**Kick-off memo: driverless parcel carrier**

We are starting a driverless last-mile parcel carrier: a by-wire chassis, a nose for the sensors and an exchangeable cargo box. The buyer is an integrator who will run it on one logistics campus, on paths shared with people, and who brings his own navigation set. We expect to build 30 a year. Processes and suppliers are open.

**Work**
- 100 kg of parcels at 15 km/h; a 25 km round in three hours.
- At least 0.7 m³ of cargo space, cartons up to 450 × 400 × 250 mm, and two consignments locked apart.
- Laden, it climbs a 10° ramp and stays parked there without power. It crosses 25 mm kerb lips from standstill.

**Size**
- At most 2.2 m long, 1.05 m wide with everything shut, and 1.7 m high.
- It turns between walls within a 3.5 m radius.
- At most 330 kg empty.

**Safety**
- It stops from 15 km/h within 5 m on dry paving, also if the main supply fails.
- No single brake failure may leave fewer than two wheels braked.
- Bystanders can stop it, and it stops when its front or rear touches someone.
- People will step on its ends: 800 N.

**Surroundings**
- Outdoors, 0 to 40 °C, IP44.
- The site's chargers give 48 V at 20 A.
- The navigation set has a round lidar, 103 mm across and 72 mm high, that needs at least 200° of view round the front; three flat lidars, 108 × 110 × 45 mm, two looking ahead and one back; two satellite antennas, 170 mm across, at least 600 mm apart under open sky; and a computer of 280 × 220 × 90 mm.

**Depot**
- One person with a hoist changes the cargo box within 15 minutes.
- Battery, charging point and circuit breakers can be reached with the box on.

## Design

**What a laden carrier asks of its wheels**

My mass budget is 260 kg, but adding up the pieces gives about 293 kg. I therefore size for 393 kg laden: 3,855 N, or 964 N a wheel if shared evenly. Tyres are drawn 420 mm across; the 110/50-12 chosen is nominally 415.

- Ramp: 3,855 N × sin 10° × 0.21 m = 141 N m at the axle. Rolling drag of 2% adds 16, so 157 N m.
- Lip: pushing the front wheels over 25 mm takes 0.54 of their load, 1,035 N, or 217 N m.
- Bump: I take 2.5 times the standing load, 2.4 kN a wheel.

**Layout: what drives, what steers, what lifts off**

| Choice | Taken | Alternative, and why it loses |
|---|---|---|
| Steering | Front wheels on a rack | Skid steering: to turn on the spot all four tyres scrub, which takes 0.8 × 3,855 N × 565/673 × 0.21 m = about 540 N m of wheel torque |
| Drive | One motor and differential on a swinging rear axle | Two hub motors: 79 N m continuous each, and a parking brake for each |
| Rear springing | Both wheels swing as one | Independent arms: two jointed drive shafts, with the gearbox on the frame |
| Large covers | Vacuum-formed ABS | Injection moulding: steel tools over a metre long for 30 sets a year |

The box covers the deck, so everything needed daily comes out at the sides. The battery lies low between the axles in a drawer on the left. Printed pods bring the service switch, breakers and charging socket to a flap on the right, and the brake release and diagnostic socket to one on the left. The electrical case sits under a cover in the deck and needs the box off.

**Each driven axis: need against supply**

| Axis | Needs | Has |
|---|---|---|
| Rear wheels | 157 N m on the ramp, 217 at the lip | 6.8 N m × 25 × 0.95 = 161 rated, 285 peak |
| Parking | 141 N m | 8 N m × 25 = 200 |
| Steering rack | 1.03 kN at full lock, standing | 22 N m ÷ 17 mm = 1.29 kN rated |
| Brakes, per wheel | 103 N m for 5 m/s² | about 180 N m at 1 kN of thrust |
| Door bolt | 7 N (36 N of seal force × 0.2) | 40 N |

The gearbox is rated at 350 N m. Each half shaft carries half the peak, 143 N m; at its 21 mm neck that is 79 MPa in 42CrMo4.

For steering, a standing tyre resists with about 44 N m: 0.8 × 964 N on a 57 mm arm, which follows from its 110 mm width and the 41 mm kingpin offset. At full lock the levers are 65 mm on the inner wheel and 123 mm on the outer: 44/0.065 + 44/0.123 = 1.03 kN. A worm gear motor turns the pinion. The wheels reach 29° inside and 23° outside.

**Stopping with nobody aboard**

An electric cylinder pushes a tandem master cylinder, with one circuit for the front discs and one for the rear. Its 1 kN on a 19 mm bore gives 3.5 MPa; on 32 mm caliper pistons, with friction of 0.4 at about 80 mm radius, that is 180 N m a wheel. If the cylinder itself dies, the spring-applied brake on the motor still holds both rear wheels, though only once it closes.

Two stop buttons, contact edges on both bumpers and a radio receiver lie in both channels of a safety relay. It removes traction torque and brakes at once, while steering stays live. After 1.5 s it drops the contactor and the steering, and the parking brake closes. A backup battery feeds the brakes if the main supply fails.

**Wheels, springs and frame**

Double wishbones carry the front wheels. The damper stands on the lower one, so a 2.4 kN bump becomes 2.4 × 200/129 = 3.7 kN in it. The wheel's middle plane lies between its two 6205 bearings. At the rear, 10 mm trailing arms are welded to the axle tube, and diagonal braces take side force. Travel is 35 mm each way.

The frame is welded from 40 × 40 × 2 tube. The 150 mm bar behind each front damper sees about 55 MPa in bending.

**A box that finds its place**

Four seats locate the box: 30 mm spigots in 30.4 mm holes, tapered to 20 mm so that it may come down 5 mm out of place. Two hand knobs hold it, and the hoist uses four M10 eyes in the roof. A partition and shelves make four compartments behind two locked doors.

**Seeing past the nose**

The round lidar stands on the nose's shoulder, 1,118 mm up. The nose behind it is cut back to a wedge, which leaves about 120° of view to each side. Two flat lidars look out 25° to left and right, and one looks back. The antennas stand 700 mm apart on the roof. The computer lies on rubber mounts inside the nose.

**Making thirty a year**

No piece justifies a hard tool.

| Pieces | Material | Process, and what it asks |
|---|---|---|
| Frame tubes | S235 | Sawn, jig-drilled, welded, coated; closed tubes need vents |
| Clevises, trailing arms, bumper stays | S355 | Laser-cut; clevises folded |
| Knuckles, hubs, pinion | C45 | Milled, turned or hobbed |
| Half shafts, stub axles, rack | 42CrMo4 | Turned or cut from tempered bar |
| Decks, trays, cargo box | 5052-H32 | Laser-cut and folded, one bend radius per thickness |
| Skirts, nose, hatches, rear cover | ABS, 3 mm | Vacuum-formed, routed, painted; needs draft |
| Fascia, valance | ABS | Laser-cut, bent hot |
| Pods, air boxes, lamp housings | PA12 | Powder-printed |

The nose is too deep to form in one. Its halves are bonded along the middle, and shoulder and visor fall away by 1.2° and 3° so that each half leaves its tool. The M6 screws through ABS clamp steel sleeves in larger holes, so panels can grow in the sun.

Bought: transaxle, motor, steering motor, cylinders, calipers, dampers, wheels, battery, slides, locks and electronics.

**Cables and hoses**

Looms are made on the bench with plugs on, and enter the electrical case through M40 glands with slit inserts. They hang in clamps under the top cross members. Cables and brake hoses have slack bows where axle and knuckles move. Each end cover and each bumper comes off at one plug.

**Order of building and service**

Weld and coat the frame; fit drawer, rear axle, steering and front corners; then brakes, electrical case and lidars; close underside and decks; fit the nose's inner frame, covers, bumpers, wheels and nose; lower the box; plug it in through the nose's side hatch and close that last. The same hatch serves computer, fuses and filters.

**Check against the memo**

| Target | Verdict |
|---|---|
| 100 kg payload | Met by calculation for a single bump: the lower wishbone's legs reach about 197 MPa (1.2 kN × 88 mm on 537 mm³) and the front damper saddle 177, of 235. Fatigue at the saddle's welds has still to be worked out |
| 15 km/h | Missed: 10 km/h where people walk, and narrowly short of 15 elsewhere: 190 rpm at the wheel is 4,750 rpm at the motor, which allows 4,800; a tyre that rolls on less than 207 mm radius falls short, and ours has 207 before it bears any load. The motor must allow more, or the ratio drop, which eats into the ramp's 3% |
| 25 km in 3 h | To be tested: about 765 Wh rolling (77 N × 25 km at 70%) and 750 Wh for electronics (250 W × 3 h), of 2,400 |
| 0.7 m³; cartons; two consignments | Met: 0.82 m³ gross; lowest door clearance 499 × 282 mm between the sprung bolt and the open door; two locks |
| 2.2 × 1.05 × 1.7 m | Met: 1.99 × 0.97 × 1.51 m, over bumpers and antennas |
| 3.5 m turn | Met: 3.24 m at the bumper's corner |
| 10° ramp, climbing and parked | Met: parked, 141 N m of 200; climbing, 157 of 285 at peak, but climbing has only 3% in hand at rated torque, on an estimated mass, so the motor's heat on a long ramp has to be worked out |
| 25 mm lip | Met at peak torque on dry paving: 217 N m of 285, with a grip of 0.54; wet paving is to be tested |
| 330 kg empty | Met on the estimate of 293 kg; to be weighed |
| Stop in 5 m | To be tested: 2.2 m while the cylinder strokes, 1.7 m braking |
| Supply or single brake failure | Missed if the cylinder dies: no wheel is braked for 1.5 s, or 6.3 m at 15 km/h. The parking brake must close as soon as pressure fails to build, sensed apart from the cylinder. Otherwise to be tested: separate front and rear circuits, a backup battery and the parking brake provide for it |
| Bystanders can stop it | Met: buttons on the nose's left and at the rear |
| Stop on touch | Partly missed: it stops, but someone touched at 15 km/h could first be pushed along for 3.9 m, which safety scanners have to prevent. The edges do cover the full width: they reach 483 mm to each side, the door hinges 481; edges 770 mm long would leave up to 95 mm bare. The bows have a radius of 6 m, so that the rear edge's ends stand 23 mm behind the box's rear wall; at 1.83 m they would lie 22 mm inside it |
| 800 N on the ends | Met by calculation: a foot on the bumper's tip puts 800 N × 703/440 = 1.28 kN on the nearer stay, 102 mm out. That gives about 220 MPa at the bolt holes of its 10 mm plate, in S355; 8 mm would see 340. The bow, 263 mm beyond the stay, sees about 120 MPa, of 235 |
| 0 to 40 °C, IP44 | To be tested |
| 48 V, 20 A chargers | Met in current: 20 A socket, 25 A breaker; the buyer must confirm that their end voltage suits LiFePO4 |
| Navigation set | Met: about 240° of view, antennas 700 mm apart |
| Box change in 15 min | To be tested; the plug lies behind a hatch with four screws |
| Access with box on | Met: battery drawer on the left, socket and breakers behind the right flap |

Trade-offs I accept: the rear axle has no roll freedom, so a bump under one wheel tilts the chassis. A full 60 mm kerb would need about 400 N m and is out of reach from standstill. The bumpers bear a foot but absorb no crash. One thing I don't accept: someone touched at 15 km/h could be pushed along for 2.2 + 1.7 = 3.9 m, so each end needs an outdoor safety scanner that brakes before the touch. Such scanners guard about 4 m, too little at 15 km/h once their own response is added, so where people walk the carrier must keep to 10 km/h, from which it stops in 1.5 + 0.8 = 2.3 m. A round driven wholly at that speed takes 2.5 h, which leaves half an hour for all stops; the scanners' place has still to be worked out. I also accept that camber and caster are fixed by the welding jig, and that the wheel bays are open below.

To the buyer: the model that follows has no safety scanners yet, and its parking brake still waits 1.5 s if the brake cylinder dies. Both hold up its release: until they are put right and tested, the carrier must not drive where people walk. Even then, 10 km/h misses the 15 you ask for on shared paths: will it do? If not, the scanners must see farther or the brakes bite sooner.

design.py (build123d, millimetres) builds the pieces and their assembly, and ends with product, the parts list, where each made piece names the folder of its shop programs. Its other words: bodies: what moves as one, the first standing still; joins: how the copies of a body hold; joints: a tree, each at 0 in the pose drawn; stops: copies that meet at the end of a range; loops: pins that close a linkage; couples: gears, screws, belts and cables; rolls: how it runs on the floor; springs: their two ends; cables: drawn only; order: each copy with the way it comes from, and how far; show: about six seconds of the product at work; along: threaded on before the wire is fixed; slings: cloth or cord fast to two bodies; bends: pressed aside as the other moves; carries: the load of its use; yearly: how many are made in a year; spec: the ratings, loads, sizes and flows of such a product; drives: what moves each axis; tools: tool points with their payload; unit: two parts of one bought reducer or screw. Part 1 of 6:

FILE: design.py
"""Driverless parcel carrier: by-wire chassis, sensor nose and exchangeable cargo box. x forward, y left, z up; the origin is on the road between the axles."""
import functools
import math

from build123d import *


# Stance
AXLE_X, TYRE_R, TYRE_W, WHEEL_Y = 565, 210, 110, 365
DECK_Z = 582  # top of the decks and of the skirts

# Skin: formed ABS
SIDE, TAIL, FRONT = 430, -895, 940  # outer faces
SHELL, EDGE_R, SEAM, GLUE_LINE, ROUTED_R = 3, 12, 2, 0.15, 4
CORNER = ((888, SIDE), (FRONT, 270))  # the front corner's facet, in plan
TAIL_CORNER = ((-860, SIDE), (TAIL, 395))
SKIRT_Z, SKIRT_END_Z, SKIRT_FRONT, TURN_UNDER = 115, 128, 888, 9
ARCH_R, ARCH_Z = 255, 195
FLARE = ((240, 410), (261, 449, 18), (308, 410))  # radius and y of the lip round an arch
BAND = ((-765, 419), (300, 340), (425, 640), (-765, 640))  # the skirt steps in above this crease
LEDGE = ((-1000, 455), (-600, 455), (-600, 640), (-1000, 640))  # and higher up at the rear corner
DISH = ((-330, 378), (-268, 218), (234, 218), (276, 333))
DISH_DEPTH, DISH_RUN, BLEND_R = 10, 20, 24
FLAP = ((-320, 452), (62, 417), (62, 508), (-320, 508))  # charging flap
FLAP_DEPTH, FLAP_RUN, FLAP_T = 2, 7, 1
FLAP_NOTCH, FLAP_TAB = (63, 466, 26, 36), (60, 22)  # the finger notch runs under a tab of the flap: middle and size; end and height
PORT = ((-150, 452), (35, 436), (35, 494), (-150, 494))  # opening under the flap
MAGNETS, MAGNET_D, MAGNET_T = ((-280, 482), (-180, 475), (44, 437), (44, 491)), 8, 3
HATCH, HATCH_SCREWS, CAM_LOCK = (-160, 166, 260, 374), ((-90, 200), (190, 200)), (50, 198)  # battery hatch in the left skirt
HAND_SLOT = (125, 233, 100, 34)  # the fingers go through it and hook behind the tray's front wall
MARKER = ((820, 398), (852, 234), (878, 240), (878, 381))
MARKER_AT, MARKER_HOLE = (858, 330), 20
SLANT_FOOT, SLANT_LEAN = (628, 468), 20  # the edge that climbs from the front arch to the back of the nose
FASCIA_LOW, FASCIA_Z, FASCIA_EDGE = (870, 390), 246, 11  # the edge is measured along the corner's facet
LAMP_TAIL, LAMP_Z, LAMP_H, LAMP_REACH, LAMP_DEPTH = ((656, 505), (656, 472)), 470, 22, 137, 24
REAR_SCREWS = ((-823, 528), (-673, 528), (-485, 536), (-270, 556), (257, 556))
SKIRT_SCREW, FASCIA_SCREW, SIDE_SONAR = (590, 528), (774, 528), (476, 530)
SMALL_SCREW, CORNER_SONAR = (476, 473), (350, SIDE_SONAR[1])
SLEEVE_D, SLEEVE_FLANGE, PANEL_HOLE, SKIRT_HOLE = 10, 1.5, 11, 13  # screws clamp steel sleeves, and the ABS grows round them in the sun
STRIP_W, STRIP_T, LONG_STRIP, SHORT_STRIP, INFILL_STRIP_Z = 40, 2, 380, 230, 736  # bonded behind the butt seams

# Nose
NOSE_BACK, NOSE_Z, INFILL_TOP = 376, 586, 1148
NOSE_CORNER = ((NOSE_BACK, 385), (425, SIDE))
BROW_X, KNEE_Z = 861, 700  # the front leans back from the knee to the brow
PROW, VISOR_DRAFT, TOP_DRAFT, ROOF_SHIFT = 7, 3, 1.2, 30  # each half of the nose falls away from the middle, for draft
SHOULDER = ((822, SIDE, 1015), (822, 120, 1118))
CHEEK = ((512, SIDE, 1015), (498, SIDE, 1205), (654, 130, 1118))
WEDGE_X, GUSSET = 690, 5
VISOR, VISOR_Z = ((600, 160), (800, 88), (830, 45)), 1193
ROOF_AT, ROOF_R, ROOF_FALL = (420, 1297), 1100, 8
LOUVRE_X, LOUVRE_Z, LOUVRE_PITCH, LOUVRES = (542, 726), 636, 28.5, 11
LOUVRE_L, LOUVRE_H, LOUVRE_DEPTH, LOUVRE_R, VENT_W = 154, 23, 4, 9, 4
LOUVRE_RUNS = (11, 12, 8, 12)  # bottom, front, top and rear slope
TOWER_X, TOWER_SCREW_Z, NOSE_SCREW = 447, (612, 1006, 1155), (846, 612)
CAP_Y, CAP_Z, CAP_D = 292, 1160, 90
PUCK_X, PUCK_D, PUCK_H, PUCK_SCREW_Y, PUCK_LEAD = 766, 103, 72, 32, (738, 28)

# Cargo box
BOX_BACK, BOX_FRONT, BOX_Y, BOX_LOW, BOX_TOP = -930, 350, 450, 575, 1315
BOX_X, BOX_L = (BOX_BACK + BOX_FRONT) / 2, BOX_FRONT - BOX_BACK
MAST_X, MAST_Y, MAST_H, MAST_D, MAST_FOOT_D, MAST_FOOT_H, ANTENNA_D = -20, 350, 118, 22, 90, 10, 170
ANTENNA_PLUG, ANTENNA_LEAD, LEAD_HOLE = (-45, -22), -24, 4.2  # the plug's place and lower end; where its lead is sealed into the foot

# Wheel: 12 x 3.5 J rim (ETRTO bead seat 304.8), four M12 studs on a 114.3 circle
BEAD_R, RIM_R, RIM_W, STUD_R, SPOKES = 152.4, 165, 89, 57.15, 8
NUT_CONE = ((7, -6), (7 + 6 * math.tan(math.radians(30)), 0))  # 60 degree seat of an M12 x 1.5 wheel nut
FRONT_NUT_TURN, REAR_NUT_TURN = 29, 35

LIDAR_Z, LIDAR_Y, LIDAR_AIM, LIDAR_WINDOW = 330, 150, 25, (136, 56)
PANE_Y, PANE_T = LIDAR_Y + 25, 3
SONAR_Y, SONAR_Z, SENSOR_HOLE = (-220, 0, 220), 205, 20.5
NOSE_CAMERA, REAR_CAMERA = (110, 960), (110, 440)
TAIL_LAMP, TAIL_LAMP_SCREW = (270, 470), 55
TAIL_DISH, TAIL_DISH_DEPTH = ((-350, 255), (350, 255), (350, 400), (-350, 400)), 4
STOP_HOLE, REAR_STOP, NOSE_STOP = 22.5, (0, 490), (600, 975)
STOP_SEAT_X, STOP_WINDOW = TAIL + SHELL + 2, 45  # the rear button stands on the frame, and the cover comes off over its head
COVER_SCREW_Y, FILLER_Z, FILLER_D = 252, 500, 100
REAR_BREAK, FRONT_BREAK, EDGE_BREAK_Y = (0, 430), (120, 450), {"rear": -100, "front": 20}  # each cover and each bumper comes off at one plug
SOUNDER_Y, SOUNDER_SCREW, SOUNDER_D = -170, 47, 70  # under the front cross member

# Standard parts
PITCH = {3: 0.5, 4: 0.7, 5: 0.8, 6: 1, 8: 1.25, 10: 1.5, 12: 1.75, 16: 2}
CLEAR = {3: 3.4, 4: 4.5, 5: 5.5, 6: 6.6, 8: 9, 10: 10.2, 12: 12.5}
CLINCH_HOLE, RIVET_NUT_HOLE, RIVET_NUT_HEAD, PILOT, UNC_5_8 = {4: 5.4, 5: 6.4, 6: 8.7}, {6: 9, 8: 11}, 1.5, 3.9, 15.875
THIN, SHEET, BRACKET, GROMMET, HOSE_GROMMET, SPACER, RIVET_HOLE = 1.5, 2, 3, 40, 12, 20, 5.1
DEBURR = 0.3  # chamfer on the cut edges that a hand meets, of pieces that are too large to tumble
GLANDS = {40: dict(thread=14, flats=53, high=46, bore=32.8, nut=(50, 9.5)), 25: dict(thread=9, flats=33, high=32, bore=17, nut=(32, 6))}  # EN 62444
SEAL_SQUEEZE, SEAL_SLIT = (1.3, 0.8), 0.2  # a gland squeezes a thick and a thin-walled insert so far on each side, which closes the slits
BREAKS, BREAK_L, BREAK_GRIP = {"Cover": (26, 16), "Edge": (15, 12)}, 28, 36  # the harness's plugs: diameter and thread
K6, N7, SLIP, PRESS = 0.012, 0.02, 0.012, 0.04  # a bearing is tight on its shaft or in its bore, and slips at its other ring; ball joints and bushes are pressed in

# Frame of 40 x 40 x 2 tube, all
TUBE, TUBE_WALL, VENT = 40, 2, 5
LOW_Z, HIGH_Z = 140, DECK_Z - SHEET - RIVET_NUT_HEAD - TUBE / 2
RAIL_Y, KEEL_Y, RAIL_FRONT, REAR_POST_Y = 360, 60, 880, 150
BAY_X, BAY_MID, BAY_W = (-180, 280), 50, 420  # the battery bay's cross members, its middle and its clear length
BEAM_X = (TAIL + SHELL + SPACER + RIVET_NUT_HEAD + TUBE / 2, FRONT - SHELL - SPACER - RIVET_NUT_HEAD - TUBE / 2)
BEAM_L, POST_L, KEEL_L = 560, HIGH_Z - LOW_Z - TUBE, BEAM_X[1] - BAY_X[1] - TUBE
SEAT_X, DECK_SCREW_X, SEAT_H = (-830, 260), (BOX_X, TOWER_X, NOSE_SCREW[0]), 6
LINER_Y, LINER_SCREW_X, LINER_T = (296, 392), 70, 1.5
LINER_HALF, LINER_LEG_Z = AXLE_X - BAY_X[1] - TUBE / 2 - RIVET_NUT_HEAD, 215  # each leg is screwed to a post or an ear, at its foot
LINER_PILLARS = {(1, 1): 50, (1, -1): 0, (-1, 1): 100, (-1, -1): 20}  # their length, by axle and by leg; 1 is the front
TAB_X, BELLY_SCREW_Y, CORNER_TAB_X, CORNER_TAB_Y = (-110, 210), (-200, 200), 864, 268
BOW_R, BOW_REACH, BOW_ANGLE, BOW_T, BOW_H, BOW_Z, EDGE_T = 6000, 94, 9.2, 15, 40, 132, 20  # the edges cover the full width, and stand out behind the box
STAY_Y, STAY_BOLT, STAY_T, NUT_PLATE, PLUG_WELD = 220, 15, 10, (30, 56, 8), 8
SERVICE_OPENING, SERVICE_COVER, SERVICE_SCREW = (410, 652), (422, 690), (130, 335)  # in the deck, over the electrical box
LOOM_Y, REAR_LOOM_Y, SIDE_LOOM_Y, LOOM_CLAMP, SMALL_CLAMP, PIPE_CLAMP, CLAMP_BAND = 265, -100, -331, 30, 12, 6, 3
PIPE_Y, PIPE_CLAMP_X, BAY_PIPE, TEE_SCREW = -36, (370, 720), (250, 240), 14  # the rear brake hose lies by the right keel rail and crosses the battery bay

CLEVIS_REACH, CLEVIS_GAP, CLEVIS_T, EYE_D, EYE_L, BUSH_D, PIVOT_PLAY = 25, 36, 4, 32, 30, 26, 0.3
PIVOT_Y = KEEL_Y + TUBE / 2 + CLEVIS_REACH
LOWER_BALL, UPPER_BALL = Vector(AXLE_X + 5, 305, LOW_Z), Vector(AXLE_X - 6, 283, 300)  # kingpin: 8 degrees inward, 4 of caster
LOWER_SPAN, UPPER_SPAN, LEG_D, LEG_WALL, LEG_FOOT = 115, 95, 20, 2.5, 14
CUP_D, CUP_H, JOINT_D, GROOVE_D, STUD_SEAT, STUD_L, BALL_STUD_L, LOCK_WASHER = 44, 22, 32, 30.3, 23, 22, 26, 2.5
SADDLE_Y, SADDLE_T, DAMPER_BAR_Z, WHEEL_TRAVEL = 230, 6, 400, 35
KNUCKLE_Y, KNUCKLE_W, KNUCKLE_T, KNUCKLE_HEAD, ARM_T = 318, 44, 32, 62, 8
ARM_SCREWS, ARM_DOWELS = ((-13, -10), (13, -53)), ((13, -10), (-13, -53))  # from the outer face of the left knuckle
DOWEL_D, DOWEL_L, DOWEL_SEAT, DOWEL_SLIP = 8.01, 20, 7.98, 8.03  # reamed, for an 8 m6 dowel
DOWEL_SLOT = 9  # length of the steering arm's slot for its second dowel
KNUCKLE_LOW, KNUCKLE_TOP = LOWER_BALL.Z + STUD_SEAT + LOCK_WASHER - TYRE_R, UPPER_BALL.Z - STUD_SEAT - LOCK_WASHER - ARM_T - TYRE_R
CARRIER_T, CARRIER_SCREWS, CALIPER_SCREWS = 6, ((13, 35), (-13, -34)), ((95, 30), (95, -30))
SWING = Vector(BAY_X[0] - TUBE / 2 - CLEVIS_REACH, 268, LOW_Z)  # pivot of the rear axle
TRAILING_T, TRAILING_R, REAR_DAMPER_X, REAR_DAMPER_Y, LUG_AT = 10, 39, -645, 200, (-10, 55)
LUG_GAP = 36.5  # between the lugs of a rear damper, which are welded one by one; a bent clevis holds its gap more closely
BRACE_T, BRACE_ON_ARM, BRACE_ON_TUBE = 4, (25, 95), (85, 125)  # its welds: along the arm from the pivot, and along the axle from the middle
SPRING_SEATS = (50, 36)  # from the lower and from the upper eye
SPRINGS = {"front": dict(wire=8, outer=58, coils=9, preload=30), "rear": dict(wire=7, outer=57, coils=9, preload=42)}

# Hubs and brakes
HUB_FACE, HUB_PILOT, HUB_FLANGE, RIM_DISC = 385, 62, 12, 10
DISC_D, DISC_Y, DISC_T, DISC_SCREW_R = 180, 348, 4, 39.5
HUB_BEARING_Y = (328, 366)
BRAKE_AT, BRAKE_EAR_Y, BRAKE_SCREW, BRAKE_STROKE = (815, 215), 75, 25, 24
MASTER_INLETS, MASTER_OUTLETS, MASTER_SENSOR = (40, 100), (55, 75, 120), 130  # along the cylinder: two front outlets and one rear
RESERVOIR_AT, RESERVOIR_D, RESERVOIR_H, RESERVOIR_SCREW, HANGER_SCREW = (RAIL_FRONT - 6, 410), 50, 50, 12, 15

OUTER_BALL, INNER_BALL = Vector(445, 275, TYRE_R + KNUCKLE_TOP - STUD_SEAT), Vector(412, 138, TYRE_R + KNUCKLE_TOP - STUD_SEAT)
RACK_D, RACK_FLAT, RACK_HALF, RACK_TRAVEL, RACK_TEETH = 25, 10.5, 120, 48, 21
RACK_Z, MODULE, PINION_TEETH, BACKLASH, PRESSURE_ANGLE = INNER_BALL.Z, 2, 17, 0.1, math.radians(20)
PINION_OFF = RACK_D / 2 - MODULE + MODULE * PINION_TEETH / 2
STEER_PLATE_T, STEER_PLATE_X = 5, UPPER_BALL.X - UPPER_SPAN - TUBE / 2
HOUSING_BACK, HOUSING_Y, HOUSING_LOW, HOUSING_TOP = -38, 45, -36, 44  # from the pinion's middle
HOUSING_FRONT, HOUSING_SCREW = STEER_PLATE_X - STEER_PLATE_T - INNER_BALL.X + PINION_OFF, 22
WORM_SCREWS, SHANK_L, BELLOWS_END, INNER_JOINT_D = ((28, 36), (28, -36), (-28, -36)), 40, 134, 30
RACK_BORE, RACK_BUSH_D, RACK_BUSH_SEAT, RACK_COLLAR_D = 26, 32, 24, 35
RACK_PLAY, RACK_RELIEF, GREASE_HOLE = 0.1, 0.6, 3  # the bushes are relieved toward the pinion, so that the yoke closes the mesh and no tooth touches them
YOKE_BORE, YOKE_T, YOKE_SPRING_H, YOKE_LIFT, YOKE_THREAD, YOKE_THREAD_L = 22.5, 7, 0.95, 0.15, 24, 11  # the spring presses with 730 N

# Rear axle
GEAR_HALF, GEAR_LEAN, LAYSHAFT_X, MOTOR_X, MOTOR_L, MOTOR_SCREW, MOTOR_PILOT, STAGES = 50, 45, 70, 130, 175, 51.5, 50, (4, 6.25)
MOTOR_KEY, MOTOR_KEYWAY = 4.98, 5.06  # DIN 6885 sliding fit, key 5 h9 in keyway 5 D10, so that the motor plugs into the gearbox unfitted
AXLE_D, AXLE_WALL, FLANGE_T, FLANGE_SCREW_R, FLANGE_TURN, SPIGOT_D = 50, 3, 8, 48, 30, 42
CUP_Y, CUP_SCREW_R, SHAFT_Y, SLEEVE_Y, HUB_NOSE_Y, HUB_NUT_Y, KEY_Y, KEY_L = 280, 33, (105, 403), 140, 326, 378, 351, 45
SPLINE, SPLINE_D, SPLINE_PLAY = dict(module=1, teeth=23, shift=0.8), 24.8, 0.04  # JIS D 2001 involute spline 25 x 23 x 1, with a deeper root
HOBBED_D = SPLINE["module"] * (SPLINE["teeth"] + 2 + 2 * SPLINE["shift"])

WALL_Y, WALL_Z, WALL_FLANGE = 412, (162, 385), 36
LOCK_HOLE, LOCK_FLATS, CAM_DEPTH, CAM_T, CAM_SLOT, KEEPER_T = 19.25, 16, 20, 3, (-20, 64), 10  # the slot's middle, from the lock, and its length
CAM_Y = SIDE - CAM_DEPTH - CAM_T / 2
SLIDE_T, SLIDE_H, SLIDE_Y, SLIDE_Z, SLIDE_TRAVEL = 13, 45, (-340, 400), 200, 560
SLIDE_SCREW_Y, TRAY_SCREW_Y = (-300, 0, 300), (-20, 150, 320)
TRAY_Y, TRAY_Z, TRAY_H, TRAY_W = (-75, SIDE - SHELL), 175, 40, BAY_W - 2 * SHEET - 2 * SLIDE_T
PACK, PACK_Y, PACK_SCREW, SOCKET_Z, SOCKET_Y = (320, 440, 180), 160, (173, 150), 290, -110
DRAWER_BUMPER_X, DRAWER_SQUEEZE, TRAY_WINDOW = 120, 1, (250, 360)
CASE, CASE_SCREW, LID_H, LID_KNOB_Y, PANEL_Z, GASKET_T, GASKET_GAP = (396, 640, 130), (186, 220), 22, 200, 68, 3, 2
BOARD, BOARD_AT, BOARD_SCREW, STANDOFF = (140, 160), (100, 150), (65, 75), 10
PLUG_X, PLUG_PITCH, END_PLUGS = 51, 15, {"supply": (0, -72), "relay": (28, -73), "sounder": (36, 73)}
PLUGS = (("contactor", "radio", "rear stop", "rear edge", "backup", "rear cover", "parking brake", "traction", "diagnostic"),
         ("battery", "steering", "brake", "right side", "front cover", "front edge", "nose stop", "computer", "left side"))
# place on the floor, size, screws from its middle
UNITS = {"Traction controller": ((-100, 190), (130, 180, 60), ((50, 75), (50, -75), (-50, 75), (-50, -75))), "Converter": ((-115, -30), (100, 160, 45), ((0, 65), (0, -65))),
         "Contactor": ((-120, -165), (60, 90, 70), ((0, 35), (0, -35))), "Main fuse": ((-40, -200), (36, 100, 36), ((0, 35), (0, -35))),
         "Steering driver": ((115, -140), (90, 140, 35), ((0, 55), (0, -55))), "Safety relay": ((15, 5), (70, 110, 23), ((0, 42), (0, -42))),
         "Terminal block": ((0, -90), (90, 56, 36), ((32, 0), (-32, 0))), "Backup battery": ((120, 0), (120, 100, 45), ((45, 0), (-45, 0)))}
SWITCH_X, CHARGE_X, RELEASE_X, DIAGNOSTIC_X, PORT_HOLE = -27, 15, -55, 5, 24.5  # two on the right, two on the left
BREAKERS, BREAKER_L = {"steering": (-62, 25), "converter": (-80, 15), "charger": (-98, 25)}, 45  # on the right too: x and amperes
POD_Y, POD_Z, POD_H, POD_WALL, POD_SCREW = 388, 467, 48, 4, (8, 12)  # the pods bring them up to the openings in the skirts
PODS = {1: (-25, 120), -1: (-36, 154)}  # middle and length, on the left and on the right
FRONT_PORTS, REAR_PORTS, FLOOR_PORT = (-LOOM_Y, LOOM_Y), (REAR_LOOM_Y, 80), (10, -180)

TOWER, TOWER_TOP, TOWER_Y, BACK_SCREW_Z = 30, 1185, SIDE - SHELL - RIVET_NUT_HEAD - 15, (680, 900, 1100)
BACK_PANEL_Y, NOSE_ANGLE_W = SIDE - 9, 32
PUCK_ARM, PUCK_ARM_END, ARM_PLATE, ARM_PLATE_SCREW, CRUSH_D = 40, 800, (84, 44, 8), 32, 10
PUCK_ARM_Z = SHOULDER[1][2] - SHELL - BRACKET - PUCK_ARM / 2
DECK_PORTS, BACK_PORT, PLUG_L = [(x, y) for x in (540, 810) for y in (LOOM_Y, -LOOM_Y)], (200, 1150), 115
SHELF_AT, SHELF, BUFFER, BUFFER_H = (660, 0), (320, 440), (140, 200), 20
NOSE_UNITS = {"Computer": ((0, 70), (280, 220, 90), ()), "Satellite receiver": ((-70, -120), (120, 90, 40), ((45, 0), (-45, 0))),
              "Modem": ((70, -120), (120, 90, 35), ((45, 0), (-45, 0))), "Radio receiver": ((-50, -192), (100, 36, 25), ((35, 0), (-35, 0))),
              "Sensor fuse block": ((-50, 200), (100, 34, 30), ((35, 0), (-35, 0)))}
COMPUTER_FLANGE, COMPUTER_SCREWS = 16, (148, 90)  # it is screwed down from above, and leaves by the hatch
NOSE_HATCH, NOSE_OPENING, NOSE_HATCH_Z, NOSE_HATCH_SCREW = (200, 376), (174, 330), 778, (60, 176)  # on the left, round the front column of louvres
NOSE_SEAL_T, BACK_SEAL_T, SEAL_W, BACK_SEAL_SQUEEZE = 6, 5, 22, 1.5
AIR_BOX_DEPTH, AIR_BOX_WALL, SLATS, INSERT_HOLE = 30, 2, 6, 5  # the left fan draws air in, the right one blows it out
FAN, FAN_T, FAN_Z, FAN_SCREW, GUARD_T, FILTER_T = 120, 25, 860, 52.5, 3, 6
STAND_SCREW, STAND_FOOT_SCREW, STAND_HALF, STAND_REACH, LIDAR, LIDAR_SCREW_R = 40, 75, 58, 68, (108, 110, 45), 40
HOOD_W, HOOD_WALL, HOOD_FLANGE, HOOD_GASKET, HOOD_GAP = 90, 2.5, (156, 76, 3), 6, 4  # a hood keeps the spray from between a low lidar and its pane

FLOOR_Z, FLOOR_T, FLOOR_H, CORNER_SCREWS = DECK_Z + SEAT_H, 3, 30, ((-908, 604), (328, 604))
DOOR_W, DOOR_H, DOOR_Z, DOOR_POST, DOOR_LAP, DOOR_GAP, DOOR_PAN, DOOR_SWING = 530, 630, 958, 50, 12, 10, 36, 105
SEAL_GAP, DOOR_SEAL, PAN_WINDOW = 5, (10, 7), (340, 470)  # the seal's free width and height
DRIP_RAIL, DRIP_Z = (1240, 12, 20), 1288
LIFT_Y, LIFT_BLOCK, LIFT_THREAD = 380, (30, 30, 25), 16  # four M10 lifting eyes screw into the roof; flush screws blank their holes on the road
SOCKET_GUARD, SOCKET_GUARD_Z, SOCKET_GUARD_SCREW = (56, 46, 170), 1198, (42, 60)
HINGE_Z, HINGE_OUT, HINGE_RISE, HINGE_LEAF, HINGE_HALF, DOUBLER = 220, 21, 14, 5, 40, (52, 120, 5)
POST_LEAF_RIVETS, DOOR_LEAF_RIVETS = [(-14, y) for y in (-26, 0, 26)], [(x, y) for x in (42, 80) for y in (-26, 26)]  # from the pin toward the door
LOCK_Z, LOCK_Y, LOCK_STROKE, DOOR_KNOB, BOX_SHELF_Z, KEYPAD_AT = 40, 436, 11, (-215, 0), 950, (250, 1050)
BOLT, BOLT_TIP, KEY_BARREL, STRIKE_SCREW, DOOR_SWITCH_Z, DOOR_MAGNET_DEPTH = (14, 18), 65.5, (16, 20), 20, 70, 14  # the barrel's diameter and its place; these are measured from the partition's face
STRIKE_PLAY, STRIKE_SHIFT = 0.05, 1.5  # the strike is set in its slots, so far each way, until the latched door stands at its gap
CONTROLLER_AT, CONTROLLER, CONTROLLER_SCREW = (350, 1200), (80, 60, 20), 30
LATCH_X = (REAR_DAMPER_X, BAY_X[1])


LOW = (Align.CENTER, Align.CENTER, Align.MIN)
SIDEWAYS = Plane.XZ  # sketch in x and z; extrudes to the right
ENDWAYS = Plane.YZ  # sketch in y and z; extrudes forward


def outline(*corners, r=0):
    """A polygon; a third number at a corner is its radius."""
    with BuildSketch() as sketch:
        Polygon(*[c[:2] for c in corners], align=None)
        if sketch.faces()[0].normal_at().Z < 0:
            Polygon(*[c[:2] for c in corners[::-1]], align=None, mode=Mode.REPLACE)
        for c in corners:
            if radius := c[2] if len(c) > 2 else r:
                fillet(sketch.vertices().sort_by_distance(c[:2])[0], radius)
    return sketch.sketch


def window(u, v, width, height, r=ROUTED_R):
    return outline(*[(u + a * width / 2, v + b * height / 2) for a, b in ((-1, -1), (1, -1), (1, 1), (-1, 1))], r=r)


def profile(*corners):
    """Half section of a round piece, as radius and z; a third number at a corner is its chamfer."""
    points = []
    for k, c in enumerate(corners):
        here = Vector(c[:2])
        ways = [(Vector(corners[j % len(corners)][:2]) - here).normalized() for j in (k - 1, k + 1)]
        points += [here + way * c[2] for way in ways] if len(c) > 2 else [here]
    return Plane.XZ * outline(*[(p.X, p.Y) for p in points])


def folded(t, *corners):
    """Section of bent sheet whose middle runs through the corners; the inner radius is one thickness."""
    line = [Vector(c) for c in corners]
    ways = [(b - a).normalized() for a, b in zip(line, line[1:])]
    left, right = [], []
    for p, a, b in zip(line, ways[:1] + ways, ways + ways[-1:]):
        out = Vector(-a.Y - b.Y, a.X + b.X) * (t / 2 / (1 + a.dot(b)))
        turn = a.cross(b).Z
        radii = (0, 0) if abs(turn) < 1e-9 else (t, 2 * t) if turn > 0 else (2 * t, t)
        left.append(((p + out).X, (p + out).Y, radii[0]))
        right.append(((p - out).X, (p - out).Y, radii[1]))
    return outline(*right, *left[::-1])


def block(x0, x1, y0, y1, z0, z1, mode=Mode.ADD):
    with Locations((x0, y0, z0)):
        Box(x1 - x0, y1 - y0, z1 - z0, align=Align.MIN, mode=mode)


def pegs(d, spots, start, end, plane=Plane.XY, mode=Mode.ADD):
    """Cylinders at spots of a plane, from start to end along its normal."""
    with Locations(plane.offset(min(start, end))), Locations(*spots):
        Cylinder(d / 2, abs(end - start), align=LOW, mode=mode)


def holes(d, spots, plane=Plane.XY, start=-2000, end=2000):
    pegs(d, spots, start, end, plane, Mode.SUBTRACT)


def tapped(d, depth, spots, plane):
    """Blind metric holes into the face that the plane lies on, drilled two pitches past the thread."""
    core, floor = (d - PITCH[d]) / 2, -depth - 2 * PITCH[d]
    with BuildPart() as tool:
        pegs(d, [(0, 0)], -depth, 0)
        revolve(profile((0, 0), (core, 0), (core, floor), (0, floor - 0.6 * core)), Axis.Z)
    with Locations(plane), Locations(*spots):
        add(tool.part, mode=Mode.SUBTRACT)


def circle(r, count, first=0):
    return [(r * math.cos(a), r * math.sin(a)) for a in (math.radians(first + 360 * k / count) for k in range(count))]


def grid(u, v, at=(0, 0)):
    """Four spots, u and v to each side of a middle."""
    return [(at[0] + a * u, at[1] + b * v) for a in (-1, 1) for b in (-1, 1)]


def both(y, z):
    return [(y, z), (-y, z)]


def facet(a, b, c, inside):
    """The plane through three corners that looks away from a point inside."""
    a, b, c = map(Vector, (a, b, c))
    normal = (b - a).cross(c - a).normalized()
    return Plane(a, z_dir=normal if normal.dot(Vector(inside) - a) < 0 else -normal)


def upright(a, b, inside=(0, 0, 0)):
    return facet((*a, 0), (*b, 0), (*a, 1), inside)


def gusset(point, a, b, height):
    """The facet that fills the inside corner of two others, so high over a point of it."""
    return Plane(point, z_dir=a.z_dir + b.z_dir).offset(height)


def carved(facets, inset, *box):
    """A block, cut back to lie so far inside each facet."""
    with BuildPart() as solid:
        block(*box)
        for plane in facets:
            split(bisect_by=plane.offset(-inset), keep=Keep.BOTTOM)
    return solid.part


def softened(core, inset):
    """A core that lies EDGE_R inside the skin, grown to the skin or to its inner face, with round edges."""
    with BuildPart() as solid:
        add(core)
        offset(amount=EDGE_R - inset, kind=Kind.ARC)
    return solid.part


def dent(corners, top, depth, runs, r, inset):
    """A recess with sloping walls, sunk into a left-hand face at y = top; corners are x and z, runs the width of all slopes or of each, r the radius at rim and floor."""
    xs, zs = zip(*corners)
    middle = Vector(sum(xs) / len(xs), top, sum(zs) / len(zs))
    facets = [Plane((0, top - depth, 0), z_dir=(0, -1, 0))]
    for (x0, z0), (x1, z1), run in zip(corners, corners[1:] + corners[:1], runs if isinstance(runs, tuple) else [runs] * len(corners)):
        a, b = Vector(x0, top, z0), Vector(x1, top, z1)
        inward = -facet(a, b, a + Vector(0, 1, 0), middle).z_dir
        facets.append(facet(a, b, a + inward * run - Vector(0, depth, 0), middle))
    hollow = carved(facets, -inset, min(xs) - 30, max(xs) + 30, top - 30, top + 1, min(zs) - 30, max(zs) + 30)
    with BuildPart() as face:
        block(min(xs) - 40, max(xs) + 40, top - 40, top - inset, min(zs) - 40, max(zs) + 40)
        add(hollow, mode=Mode.SUBTRACT)
        fillet(face.faces().filter_by(Axis.Y).sort_by(Axis.Y)[1].edges(), r + inset)
        fillet(face.faces().filter_by(Axis.Y).sort_by(Axis.Y)[-1].inner_wires()[0].edges(), r - inset)
    rim = Face(face.faces().filter_by(Axis.Y).sort_by(Axis.Y)[-1].inner_wires()[0])
    with BuildPart() as recess:
        extrude(rim, 20, both=True)
        add(face.part, mode=Mode.SUBTRACT)
    return recess.part


# Skin. Most of these pieces keep the vehicle's origin. The bodies of the skirt and of the nose are the left half; inset 0 is the outer face, SHELL the face on the forming tool.
FLANK = Plane((0, SIDE, 0), z_dir=(0, 1, 0))
FACE = Plane((FRONT, 0, 0), z_dir=(1, 0, 0))
NOSE_INSIDE = (560, 100, 900)
BROW = facet((FRONT + PROW, 0, KNEE_Z), (*CORNER[1], KNEE_Z), (BROW_X, 0, SHOULDER[1][2]), NOSE_INSIDE)
CHEEK_FACET = facet(*CHEEK, NOSE_INSIDE)


def slant(z, shift=0):
    return SLANT_FOOT[0] + shift - (z - SLANT_FOOT[1]) * math.tan(math.radians(SLANT_LEAN)), z


def on_facet(plane, y, z):
    """The spot of a forward-looking facet at y and z, with its z axis outward."""
    o, n = plane.origin, plane.z_dir
    return Plane((o.X - (n.Y * (y - o.Y) + n.Z * (z - o.Z)) / n.X, y, z), z_dir=n)


def arch(x, r):
    with BuildSketch() as sketch:
        with Locations((x, ARCH_Z - r)):
            SlotCenterToCenter(2 * r, 2 * r, rotation=90)
    return sketch.sketch


@functools.cache
def skirt_body(inset):
    core = carved([FLANK, Plane((0, SIDE - TURN_UNDER, SKIRT_Z), z_dir=(0, 1, -1))], inset, -930, 930, 380, 500, 90, 610)
    recesses = [dent(field, SIDE, DISH_DEPTH, DISH_RUN, BLEND_R, inset) for field in (BAND, LEDGE, DISH)]
    flap = dent(FLAP, SIDE - DISH_DEPTH, FLAP_DEPTH, FLAP_RUN, EDGE_R, inset)
    with BuildSketch() as lip:
        add(outline(*FLARE))
        if inset:
            offset(amount=-inset, kind=Kind.INTERSECTION)
    with BuildPart() as flare:
        revolve(lip.sketch, Axis.Y, -180)
        extrude([lip.sketch.face(), lip.sketch.face().rotate(Axis.Y, 180)], ARCH_Z - 90, dir=(0, 0, -1))
    with BuildPart() as body:
        add(core)
        fillet(body.faces().sort_by(Axis.Y)[-1].edges().sort_by(Axis.Z)[0], BLEND_R - inset)
        add(recesses, mode=Mode.SUBTRACT)
        add(flap, mode=Mode.SUBTRACT)
        for corner, r in ((CORNER, EDGE_R + 4), (TAIL_CORNER, BLEND_R)):
            split(bisect_by=upright(*corner).offset(-inset), keep=Keep.BOTTOM)
            fillet(body.edges().sort_by_distance((*corner[0], ARCH_Z))[0], r - inset)
        with Locations((AXLE_X, 0, ARCH_Z), (-AXLE_X, 0, ARCH_Z)):
            add(flare.part)
    return body.part


def hatch_outline(gap=0):
    x0, z0, x1, z1 = HATCH
    return window((x0 + x1) / 2, (z0 + z1) / 2, x1 - x0 - 2 * gap, z1 - z0 - 2 * gap, 8 - gap)


def skirt_cuts(hatch):
    """What the router takes out of a skirt."""
    with BuildSketch() as cuts:
        add([arch(AXLE_X, ARCH_R), arch(-AXLE_X, ARCH_R), outline(*PORT, r=8)])
        for way in (1, -1):
            add(outline((way * AXLE_X, 80), (way * 930, 80), (way * 930, SKIRT_END_Z), (way * AXLE_X, SKIRT_END_Z)))
        add(outline(slant(610), (*SLANT_FOOT, 6), FASCIA_LOW, (930, FASCIA_LOW[1]), (930, 610)))
        add(window(*FLAP_NOTCH, 8))
        if hatch:
            add(hatch_outline())
    return cuts.sketch


SKIRT_HOLES = {SKIRT_HOLE: [*REAR_SCREWS, SKIRT_SCREW], 4.5: [SMALL_SCREW], MAGNET_D + 0.1: MAGNETS, SENSOR_HOLE: [SIDE_SONAR], MARKER_HOLE: [MARKER_AT]}


def skirt(hatch):
    outer, inner, cuts = skirt_body(0), skirt_body(SHELL), skirt_cuts(hatch)
    with BuildPart() as part:
        add(outer)
        block(TAIL, SKIRT_FRONT, TAIL_CORNER[1][1], 500, SKIRT_Z, DECK_Z, Mode.INTERSECT)
        add(inner, mode=Mode.SUBTRACT)
        extrude(SIDEWAYS * cuts, -500, mode=Mode.SUBTRACT)
        for d, spots in SKIRT_HOLES.items():
            holes(d, spots, SIDEWAYS)
    return part.part


def mirrored(left):
    with BuildPart() as part:
        add(left)
        mirror(about=Plane.XZ, mode=Mode.REPLACE)
    return part.part


def make_left_skirt():
    return skirt(hatch=True)


def make_right_skirt():
    return mirrored(skirt(hatch=False))


def make_battery_hatch():
    outer, inner = skirt_body(0), skirt_body(SHELL)
    with BuildPart() as part:
        extrude(SIDEWAYS.offset(-SIDE + 25) * hatch_outline(SEAM), -50)
        add(outer, mode=Mode.INTERSECT)
        add(inner, mode=Mode.SUBTRACT)
        holes(PANEL_HOLE, HATCH_SCREWS, SIDEWAYS)
        holes(LOCK_HOLE, [CAM_LOCK], SIDEWAYS)
        extrude(SIDEWAYS * window(*HAND_SLOT, 12), -500, mode=Mode.SUBTRACT)
    return part.part


def make_flap():
    with BuildPart() as part:
        extrude(offset_outline(outline(*FLAP, r=10), -FLAP_RUN - 2), FLAP_T)
        extrude(window(FLAP_TAB[0] - 10, FLAP_NOTCH[1], 20, FLAP_TAB[1], 5), FLAP_T)
    return part.part


def offset_outline(sketch, by):
    with BuildSketch() as grown:
        add(sketch)
        offset(amount=by)
    return grown.sketch


def make_marker_lens():
    with BuildPart() as part:
        extrude(outline(*MARKER, r=5), 3)
    return part.part


@functools.cache
def bow_body(inset):
    """The whole front of the chassis, from side to side."""
    facets = [FACE] + [upright((a, way * b), (c, way * d)) for way in (1, -1) for (a, b), (c, d) in (CORNER, ((0, SIDE), (1, SIDE)))]
    return softened(carved(facets, EDGE_R, 540, 1000, -500, 500, 90, 610), inset)


CORNER_FACE = Plane((*CORNER[0], 0), x_dir=Vector(CORNER[0]) - Vector(CORNER[1]), z_dir=upright(*CORNER).z_dir)


def bow_sheet(low, high, side_cuts, corner_cuts):
    """A sheet that is bent hot round the front; both sides have the same cuts."""
    outer, inner = bow_body(0), bow_body(SHELL)
    with BuildPart() as cuts:
        extrude(SIDEWAYS.offset(10 - SIDE) * side_cuts, -20)
        extrude(CORNER_FACE * corner_cuts, 14, both=True)
        mirror(about=Plane.XZ)
    with BuildPart() as part:
        add(outer)
        block(560, 1000, -500, 500, low, high, Mode.INTERSECT)
        add([inner, cuts.part], mode=Mode.SUBTRACT)
    return part.part


def corner_sonar(way):
    return on_facet(upright(*[(x, way * y) for x, y in CORNER]), way * CORNER_SONAR[0], CORNER_SONAR[1])


def make_fascia():
    (x, z), low, high = FASCIA_LOW, LAMP_Z - LAMP_H / 2, LAMP_Z + LAMP_H / 2
    with BuildSketch() as side:
        add(outline(slant(610, SEAM), (*slant(SLANT_FOOT[1] + SEAM, SEAM), 4), (x, z + SEAM), (x + 8, z + SEAM), (x + 8, 220), (550, 220), (550, 610)))
        add(outline(*[(*corner, 4) for corner in LAMP_TAIL], (x, low), (x + 8, low), (x + 8, high), (x, high)))
    with BuildSketch() as corner:
        add(outline((-FASCIA_EDGE, 220), (20, 220), (20, z + SEAM), (-FASCIA_EDGE, z + SEAM)))
        add(outline((-LAMP_REACH, low, 4), (20, low), (20, high), (-LAMP_REACH, high, 4)))
    sheet = bow_sheet(FASCIA_Z, DECK_Z, side.sketch, corner.sketch)
    with BuildPart() as part:
        add(sheet)
        extrude([ENDWAYS * window(*at, *LIDAR_WINDOW, 8).face() for at in both(PANE_Y, LIDAR_Z)], 1000, mode=Mode.SUBTRACT)
        holes(PANEL_HOLE, [FASCIA_SCREW], SIDEWAYS)
        holes(FILLER_D, [(0, FILLER_Z)], ENDWAYS)
        for way in (1, -1):
            holes(SENSOR_HOLE, [(0, 0)], corner_sonar(way), -10, 10)
    return part.part


def make_valance():
    sheet = bow_sheet(SKIRT_END_Z, FASCIA_Z, window(700, 200, 2 * (FASCIA_LOW[0] + 8 - 700), 200, 0), window(20 - FASCIA_EDGE, 200, 40, 200, 0))
    with BuildPart() as part:
        add(sheet)
        holes(PANEL_HOLE, both(COVER_SCREW_Y, LOW_Z), ENDWAYS)
        holes(SENSOR_HOLE, [(y, SONAR_Z) for y in SONAR_Y], ENDWAYS)
    return part.part


def make_left_lamp_housing():
    """A black channel behind the lamp slot, round the corner."""
    x0, y0, z0, z1 = LAMP_TAIL[0][0] - 10, CORNER[1][1] + 14, LAMP_Z - 22, LAMP_TAIL[0][1] + 8
    facets = [FLANK, upright(*CORNER)]
    wall = bow_body(SHELL)
    with BuildPart() as channel:
        block(x0 + 6, 1000, y0 + 6, 500, z0 + 6, z1 - 6)
        add(carved(facets, LAMP_DEPTH - 3, 500, 1000, 0, 500, 0, 600), mode=Mode.SUBTRACT)
    with BuildPart() as part:
        block(x0, 1000, y0, 500, z0, z1)
        add(wall, mode=Mode.INTERSECT)
        add([carved(facets, LAMP_DEPTH, 500, 1000, 0, 500, 0, 600), channel.part], mode=Mode.SUBTRACT)
        holes(8, [(0, 0)], HEAD_LAMP, -40, 0)
    return part.part


HEAD_LAMP = on_facet(upright(*CORNER), 352, LAMP_Z)


def make_right_lamp_housing():
    return mirrored(make_left_lamp_housing())


@functools.cache
def tail_body(inset):
    """Drawn as a left-hand face at y = 0, with x across the vehicle."""
    dish = dent(TAIL_DISH, 0, TAIL_DISH_DEPTH, 12, EDGE_R, inset)
    with BuildPart() as body:
        block(-420, 420, -40, -inset, 100, 610)
        add(dish, mode=Mode.SUBTRACT)
    return body.part


def tail_cuts():
    with BuildSketch() as cuts:
        add(window(0, LIDAR_Z, *LIDAR_WINDOW, 8))
        with Locations(REAR_STOP):
            Circle(STOP_WINDOW / 2)
    return cuts.sketch


def tail_holes():
    return {PANEL_HOLE: both(COVER_SCREW_Y, LOW_Z) + both(COVER_SCREW_Y, HIGH_Z), SENSOR_HOLE: [(y, SONAR_Z) for y in SONAR_Y] + both(*REAR_CAMERA),
            10: both(*TAIL_LAMP), 4.5: [(y + way * TAIL_LAMP_SCREW, z) for y, z in both(*TAIL_LAMP) for way in (1, -1)]}


def make_rear_cover():
    outer, inner, half = tail_body(0), tail_body(SHELL), TAIL_CORNER[1][1] - SEAM
    with BuildPart() as part:
        add(outer)
        block(-half, half, -30, 10, SKIRT_END_Z, DECK_Z, Mode.INTERSECT)
        add(inner, mode=Mode.SUBTRACT)
        extrude(SIDEWAYS * tail_cuts(), 50, both=True, mode=Mode.SUBTRACT)
        for d, spots in tail_holes().items():
            holes(d, spots, SIDEWAYS)
    return part.part


def make_lidar_pane():
    with BuildPart() as part:
        extrude(window(0, 0, LIDAR_WINDOW[0] + 24, LIDAR_WINDOW[1] + 24, 10), PANE_T)
    return part.part


LOUVRE_ZS = [LOUVRE_Z + k * LOUVRE_PITCH for k in range(LOUVRES)]
VENT_ZS = [z + (LOUVRE_RUNS[0] - LOUVRE_RUNS[2]) / 2 for z in LOUVRE_ZS]
NOSE_HATCH_AT = (LOUVRE_X[1], NOSE_HATCH_Z)
NOSE_HATCH_SCREWS = grid(*NOSE_HATCH_SCREW, NOSE_HATCH_AT)


@functools.cache
def louvre(inset):
    return dent([(a * LOUVRE_L / 2, b * LOUVRE_H / 2) for a, b in ((-1, -1), (1, -1), (1, 1), (-1, 1))], SIDE, LOUVRE_DEPTH, LOUVRE_RUNS, LOUVRE_R, inset)


@functools.cache
def nose_body(inset):
    """Chest with its shoulder, head with its cheek, visor, and gussets in the two inside corners; the roof is one arch over head and visor."""
    room = (330, 1000, -60, 500, 530, 1400)
    back, (low, high) = upright(*NOSE_CORNER, NOSE_INSIDE), SHOULDER
    lower_corner = upright(*CORNER, NOSE_INSIDE)
    upper_corner = facet((*CORNER[0], NOSE_Z), low, (*CORNER[1], KNEE_Z), NOSE_INSIDE)
    chest = [FLANK, upright((FRONT + PROW, 0), CORNER[1]), BROW, lower_corner, upper_corner, facet(low, high, (0, *low[1:]), NOSE_INSIDE), Plane((0, 0, high[2]), z_dir=(0, math.tan(math.radians(TOP_DRAFT)), 1))]
    head = [FLANK, back, CHEEK_FACET, upright(CHEEK[2][:2], (WEDGE_X, 0), NOSE_INSIDE)]
    visor = [upright(*VISOR[:2]), upright(*VISOR[1:]), upright(VISOR[2], (VISOR[2][0] + 1, 0)), Plane((0, 0, VISOR_Z), z_dir=(0, math.tan(math.radians(VISOR_DRAFT)), -1))]
    over = [gusset((WEDGE_X, 0, high[2]), head[-1], chest[-1], GUSSET), gusset(CHEEK[0], CHEEK_FACET, chest[-2], GUSSET), FLANK.offset(-SHELL)]
    under = [gusset((WEDGE_X, 0, VISOR_Z), head[-1], visor[-1], GUSSET), visor[0].offset(-1)]
    with BuildPart() as roof:
        with Locations(Pos(ROOF_AT[0], -ROOF_SHIFT, ROOF_AT[1]) * Rot(0, ROOF_FALL, 0) * Pos(0, 0, -ROOF_R) * Rot(0, 90, 0)):
            Cylinder(ROOF_R - EDGE_R, 1400)
    recess = louvre(inset)
    lumps = [carved(chest, EDGE_R, *room), carved(head, EDGE_R, *room) & roof.part, carved(visor, EDGE_R, 560, 1000, -60, 500, 1100, 1400) & roof.part]
    lumps += [carved(over, EDGE_R, 470, 780, -40, 500, 960, 1160), carved(under, EDGE_R, 560, 780, -40, 500, 1130, 1228)]
    lumps = [softened(lump, inset) for lump in lumps]
    with BuildPart() as body:
        add(lumps[0])
        split(bisect_by=Plane.YZ.offset(460))
        for lump in lumps[1:]:
            add(lump)
        with Locations((PUCK_X, 0, high[2] - inset)):
            Cone(PUCK_D / 2 + 19, PUCK_D / 2 + 1, 3, align=(Align.CENTER, Align.CENTER, Align.MAX))  # level seat of the lidar
        with Locations(*[(x, 0, z) for x in LOUVRE_X for z in LOUVRE_ZS]):
            add(recess, mode=Mode.SUBTRACT)
    return body.part


def infill_outline():
    return outline(slant(NOSE_Z - 20), slant(1200), (340, 1200), (340, NOSE_Z - 20))


def nose_vents():
    with BuildSketch() as vents:
        with Locations(*[(LOUVRE_X[1], z) for z in VENT_ZS]):
            SlotOverall(LOUVRE_L - 2 * LOUVRE_RUNS[1] - 4, VENT_W)
    return vents.sketch


def nose_opening():
    return window(*NOSE_HATCH_AT, *NOSE_OPENING, 8)


def nose_holes(hatch):
    """The stop button is beside the hatch."""
    screws = [NOSE_SCREW] + [(TOWER_X, z) for z in TOWER_SCREW_Z[1:]]
    return {PANEL_HOLE: screws + NOSE_HATCH_SCREWS, STOP_HOLE: [NOSE_STOP]} if hatch else {PANEL_HOLE: screws}


def nose_shell():
    outer, inner = nose_body(0), nose_body(SHELL)
    with BuildPart() as part:
        add(outer)
        block(NOSE_BACK, 1000, GLUE_LINE / 2, 500, NOSE_Z, 1400, Mode.INTERSECT)
        add(inner, mode=Mode.SUBTRACT)
    return part.part


def nose_half(hatch):
    """The nose is too deep to form in one: its halves are bonded and filled"""
    shell, cuts = nose_shell(), nose_opening() if hatch else nose_vents()
    with BuildPart() as part:
        add(shell)
        extrude(SIDEWAYS * infill_outline(), -500, mode=Mode.SUBTRACT)
        extrude(SIDEWAYS.offset(-SIDE + 15) * cuts, -20, mode=Mode.SUBTRACT)
        for d, spots in nose_holes(hatch).items():
            holes(d, spots, SIDEWAYS, -SIDE - 5, -SIDE + 10)
        holes(SENSOR_HOLE, [(0, 0)], on_facet(BROW, *NOSE_CAMERA), -10, 10)
        holes(5.5, [(PUCK_X, PUCK_SCREW_Y)], start=SHOULDER[1][2] - 10, end=SHOULDER[1][2] + 1)
        holes(10, [PUCK_LEAD], start=SHOULDER[1][2] - 10, end=SHOULDER[1][2] + 1)
    return part.part


def make_left_nose():
    return nose_half(hatch=True)


def make_right_nose():
    return mirrored(nose_half(hatch=False))


@functools.cache
def nose_hatch_body(inset):
    (x, z), (length, height), recess = NOSE_HATCH_AT, NOSE_HATCH, louvre(inset)
    with BuildPart() as body:
        block(x - length, x + length, SIDE - 30, SIDE - inset, z - height, z + height)
        with Locations(*[(x, 0, z) for z in LOUVRE_ZS]):
            add(recess, mode=Mode.SUBTRACT)
    return body.part


def nose_hatch_outline(inset=0, r=12):
    return window(*NOSE_HATCH_AT, *[size - 2 * inset for size in NOSE_HATCH], r)


def make_nose_hatch():
    """Drawn flush with the flank; it lies on its gasket, outside the nose."""
    outer, inner, vents = nose_hatch_body(0), nose_hatch_body(SHELL), nose_vents()
    with BuildPart() as part:
        extrude(SIDEWAYS.offset(-SIDE + 15) * nose_hatch_outline(), -20)
        add(outer, mode=Mode.INTERSECT)
        add(inner, mode=Mode.SUBTRACT)
        extrude(SIDEWAYS * vents, -500, mode=Mode.SUBTRACT)
        holes(PANEL_HOLE, NOSE_HATCH_SCREWS, SIDEWAYS)
    return part.part


def hatch_border(r, thick, hole):
    """A flat ring round the nose's opening, in x and z."""
    with BuildPart() as part:
        extrude(nose_hatch_outline(1, r), thick)
        extrude(nose_opening(), thick, mode=Mode.SUBTRACT)
        holes(hole, NOSE_HATCH_SCREWS)
    return part.part


def make_hatch_frame():
    return hatch_border(24, SHEET, CLINCH_HOLE[6])


def make_hatch_gasket():
    return hatch_border(11, GASKET_T, SLEEVE_D)


def make_left_infill():
    shell = nose_shell()
    with BuildPart() as part:
        extrude(SIDEWAYS * infill_outline(), -500)
        split(bisect_by=Plane.XY.offset(INFILL_TOP), keep=Keep.BOTTOM)
        add(shell, mode=Mode.INTERSECT)
        holes(PANEL_HOLE, [(TOWER_X, TOWER_SCREW_Z[0])], SIDEWAYS)
    return part.part


def make_right_infill():
    return mirrored(make_left_infill())


def make_cheek_cap():
    with BuildPart() as part:
        Cylinder(CAP_D / 2, 3, align=LOW)
    return part.part


def seam_strip(length):
    with BuildPart() as part:
        extrude(window(0, 0, length, STRIP_W, 4), STRIP_T)
    return part.part


def make_long_seam_strip():
    return seam_strip(LONG_STRIP)


def make_short_seam_strip():
    return seam_strip(SHORT_STRIP)

def make_rim():
    """Around the wheel's middle plane, z outward."""
    half, seat = RIM_W / 2, HUB_FACE - WHEEL_Y
    with BuildPart() as part:
        revolve(profile((RIM_R, -half - 6), (RIM_R, -half), (BEAD_R, -half), (BEAD_R, -26), (140, -16), (140, 14), (BEAD_R, 24), (BEAD_R, half), (RIM_R, half), (RIM_R, half + 6, 2),
                        (156, half + 6), (147, half - 2), (146, 27), (135, 17), (135, -18), (147, -28), (148, -half - 6)), Axis.Z)
        revolve(profile((HUB_PILOT / 2 + 0.1, seat), (72, seat), (72, seat + RIM_DISC), (40, seat + RIM_DISC), (37, seat + 26, 3), (0, seat + 27), (0, seat + 24), (HUB_PILOT / 2 + 0.1, seat + 23)), Axis.Z)
        with BuildPart(mode=Mode.PRIVATE) as spoke:
            extrude(Plane.XZ * outline((36, seat + 1), (100, seat + 4), (149, seat + 6), (149, seat + 22), (100, seat + 21), (36, seat + 18)), 8, both=True)
            chamfer([e for e in spoke.edges() if e.center().Z > seat + 17 and e.length > 30], 3)
        with PolarLocations(0, SPOKES, 180 / SPOKES):
            add(spoke.part)
        holes(12.5, circle(STUD_R, 4))
        holes(27, circle(STUD_R, 4), start=seat + RIM_DISC)
        with Locations(*[(x, y, seat + RIM_DISC) for x, y in circle(STUD_R, 4)]):
            add(turned((0, NUT_CONE[0][1]), *NUT_CONE, (0, 0)), mode=Mode.SUBTRACT)
    return part.part


def make_tyre():
    half, wide = RIM_W / 2, TYRE_W / 2
    side = [(BEAD_R, half), (RIM_R + 1, half), (178, wide + 1, 14), (206, wide - 3, 16), (TYRE_R, 22, 60)]
    hollow = [(BEAD_R, half - 8), (RIM_R + 4, half - 8), (180, wide - 6, 8), (198, wide - 9, 10), (TYRE_R - 9, 20)]
    section = side + [(r, -z, *f) for r, z, *f in side[::-1]] + [(r, -z, *f) for r, z, *f in hollow] + hollow[::-1]
    with BuildPart() as part:
        revolve(Plane.XZ * outline(*section), Axis.Z)
        for z in (-27, -10, 10, 27):  # tread grooves
            revolve(Plane.XZ * window(TYRE_R, z, 9, 4, 0), Axis.Z, mode=Mode.SUBTRACT)
    return part.part


def make_puck_lidar():
    with BuildPart() as part:
        r = PUCK_D / 2
        revolve(profile((0, 0), (r, 0, 1), (r, 17), (r - 1.5, 18), (r - 1.5, 55), (r, 56), (r, PUCK_H, 2), (0, PUCK_H)), Axis.Z)
        holes(5, [(0, PUCK_SCREW_Y), (0, -PUCK_SCREW_Y)], end=10)
    return part.part


def make_antenna():
    """Survey antenna with the TNC plug of its lead; its socket is 5/8-11 UNC."""
    with BuildPart() as part:
        r, (x, end) = ANTENNA_D / 2, ANTENNA_PLUG
        with BuildSketch(Plane.XZ):
            with BuildLine():
                Polyline((0, 0), (15, 0), (19, 8), (r - 22, 24), (r, 32), (r, 37))
                EllipticalCenterArc((0, 37), r, 25, start_angle=0, arc_size=90)
                Line((0, 62), (0, 0))
            make_face()
        revolve(axis=Axis.Z)
        pegs(14, [(x, 0)], end + 14, 24)
        pegs(8, [(x, 0)], end, end + 14)
        holes(UNC_5_8, [(0, 0)], end=19)
    return part.part


# Frame. Tubes lie along x, about their middle.
def tube(length, size=TUBE):
    with BuildSketch(ENDWAYS) as section:
        RectangleRounded(size, size, 2 * TUBE_WALL)
        RectangleRounded(size - 2 * TUBE_WALL, size - 2 * TUBE_WALL, TUBE_WALL, mode=Mode.SUBTRACT)
    extrude(section.sketch, length / 2, both=True)


def vented_tube(length, size=TUBE):
    with BuildPart() as part:
        tube(length, size)
        holes(VENT, [(0, 0)], end=0)
    return part.part


RAIL_X = (BEAM_X[0] - TUBE / 2 + RAIL_FRONT) / 2
LINER_SCREWS = [x + way * LINER_SCREW_X for x in (AXLE_X, -AXLE_X) for way in (1, -1)]
STAY_BOLTS = [y + way * STAY_BOLT for y in (STAY_Y, -STAY_Y) for way in (1, -1)]
STAND_SCREWS = [y + way * STAND_SCREW for y in (LIDAR_Y, 0, -LIDAR_Y) for way in (1, -1)]
STAND_FOOT_SCREWS = sorted({y + way * STAND_FOOT_SCREW for y in (LIDAR_Y, 0, -LIDAR_Y) for way in (1, -1)})
KEEL_X = (BAY_X[1] + BEAM_X[1]) / 2


def make_top_rail():
    with BuildPart() as part:
        tube(2 * (RAIL_FRONT - RAIL_X))
        holes(RIVET_NUT_HOLE[8], [(x - RAIL_X, 0) for x in SEAT_X + DECK_SCREW_X], start=0)
        holes(PILOT, [(x - RAIL_X, 0) for x in LINER_SCREWS], end=0)
    return part.part


def clamp_foot(d):
    """From a loop clamp's middle to its screw."""
    return d / 2 + CLAMP_BAND + 5


def make_top_cross_member():
    with BuildPart() as part:
        tube(2 * RAIL_Y - TUBE)
        holes(RIVET_NUT_HOLE[8], [(0, 0)], start=0)
        holes(RIVET_NUT_HOLE[6], both(COVER_SCREW_Y, 0), SIDEWAYS, end=0)
        holes(PILOT, both(LOOM_Y + clamp_foot(LOOM_CLAMP), 0) + [(REAR_LOOM_Y - clamp_foot(LOOM_CLAMP), 0), (SIDE_LOOM_Y + clamp_foot(SMALL_CLAMP), 0)] + both(HANGER_SCREW, 0), end=0)
        holes(PILOT, [(SOUNDER_Y + way * SOUNDER_SCREW, 0) for way in (1, -1)], end=0)
    return part.part


def make_bay_cross_member():
    with BuildPart() as part:
        tube(2 * RAIL_Y + TUBE)
        holes(PILOT, [(y, 0) for y in BELLY_SCREW_Y], end=0)
    return part.part


def make_bay_rail():
    with BuildPart() as part:
        tube(BAY_W)
        holes(PILOT, [(x - BAY_MID, 0) for x in TAB_X], end=0)
    return part.part


def make_keel_rail():
    with BuildPart() as part:
        tube(KEEL_L)
        holes(VENT, [(0, 0)], end=0)
        holes(PILOT, [(x - KEEL_X, KEEL_Y + PIPE_Y - clamp_foot(PIPE_CLAMP)) for x in PIPE_CLAMP_X], start=0)
    return part.part


def make_post():
    """Its vent takes the nut for an arch liner, at the corners of the battery bay."""
    with BuildPart() as part:
        tube(POST_L)
        holes(RIVET_NUT_HOLE[6], [(LINER_LEG_Z - (LOW_Z + HIGH_Z) / 2, 0)], end=0)
    return part.part


def make_damper_bar():
    return vented_tube(2 * UPPER_SPAN - TUBE)


def make_impact_beam():
    with BuildPart() as part:
        tube(BEAM_L)
        chamfer(part.edges().filter_by(Plane.YZ), DEBURR)
        holes(CLEAR[8], [(y, 0) for y in STAY_BOLTS], end=0)
        holes(PLUG_WELD, both(STAY_Y, 0), end=0)
        holes(PILOT, both(CORNER_TAB_Y, 0), end=0)
        holes(RIVET_NUT_HOLE[6], [(y, 0) for y in STAND_FOOT_SCREWS], start=0)
        holes(RIVET_NUT_HOLE[6], [(y, 0) for y in STAND_SCREWS] + both(COVER_SCREW_Y, 0), SIDEWAYS, end=0)
    return part.part


def make_nut_plate():
    """It is plug-welded inside the impact beam, whose wall it clamps to a bumper stay."""
    with BuildPart() as part:
        extrude(window(0, 0, *NUT_PLATE[:2]), NUT_PLATE[2])
        holes(8, [(0, STAY_BOLT), (0, -STAY_BOLT)])
    return part.part


def make_liner_ear():
    """It stands on an impact beam, and holds the outer leg of an arch liner; x is the distance from the vehicle's middle, y the height."""
    low, end = LOW_Z + TUBE / 2, BEAM_L / 2 - 4
    with BuildPart() as part:
        extrude(outline((end - 36, low), (end, low), (RAIL_Y + 12, LINER_LEG_Z - 10, 8), (RAIL_Y + 12, LINER_LEG_Z + 12, 8), (RAIL_Y - 12, LINER_LEG_Z + 12, 8), (end - 36, low + 16, 8)), BRACKET / 2, both=True)
        holes(RIVET_NUT_HOLE[6], [(RAIL_Y, LINER_LEG_Z)])
    return part.part


def make_stop_bracket():
    """It is welded under the rear cross member and carries the stop button, whose head passes through the cover; the button's seat is at the origin."""
    t, top = BRACKET / 2, HIGH_Z - TUBE / 2 - REAR_STOP[1]
    with BuildPart() as part:
        extrude(SIDEWAYS * folded(BRACKET, (t, -26), (t, top - t), (BEAM_X[0] + TUBE / 2 - 4 - STOP_SEAT_X, top - t)), 32, both=True)
        holes(STOP_HOLE, [(0, 0)], ENDWAYS)
    return part.part
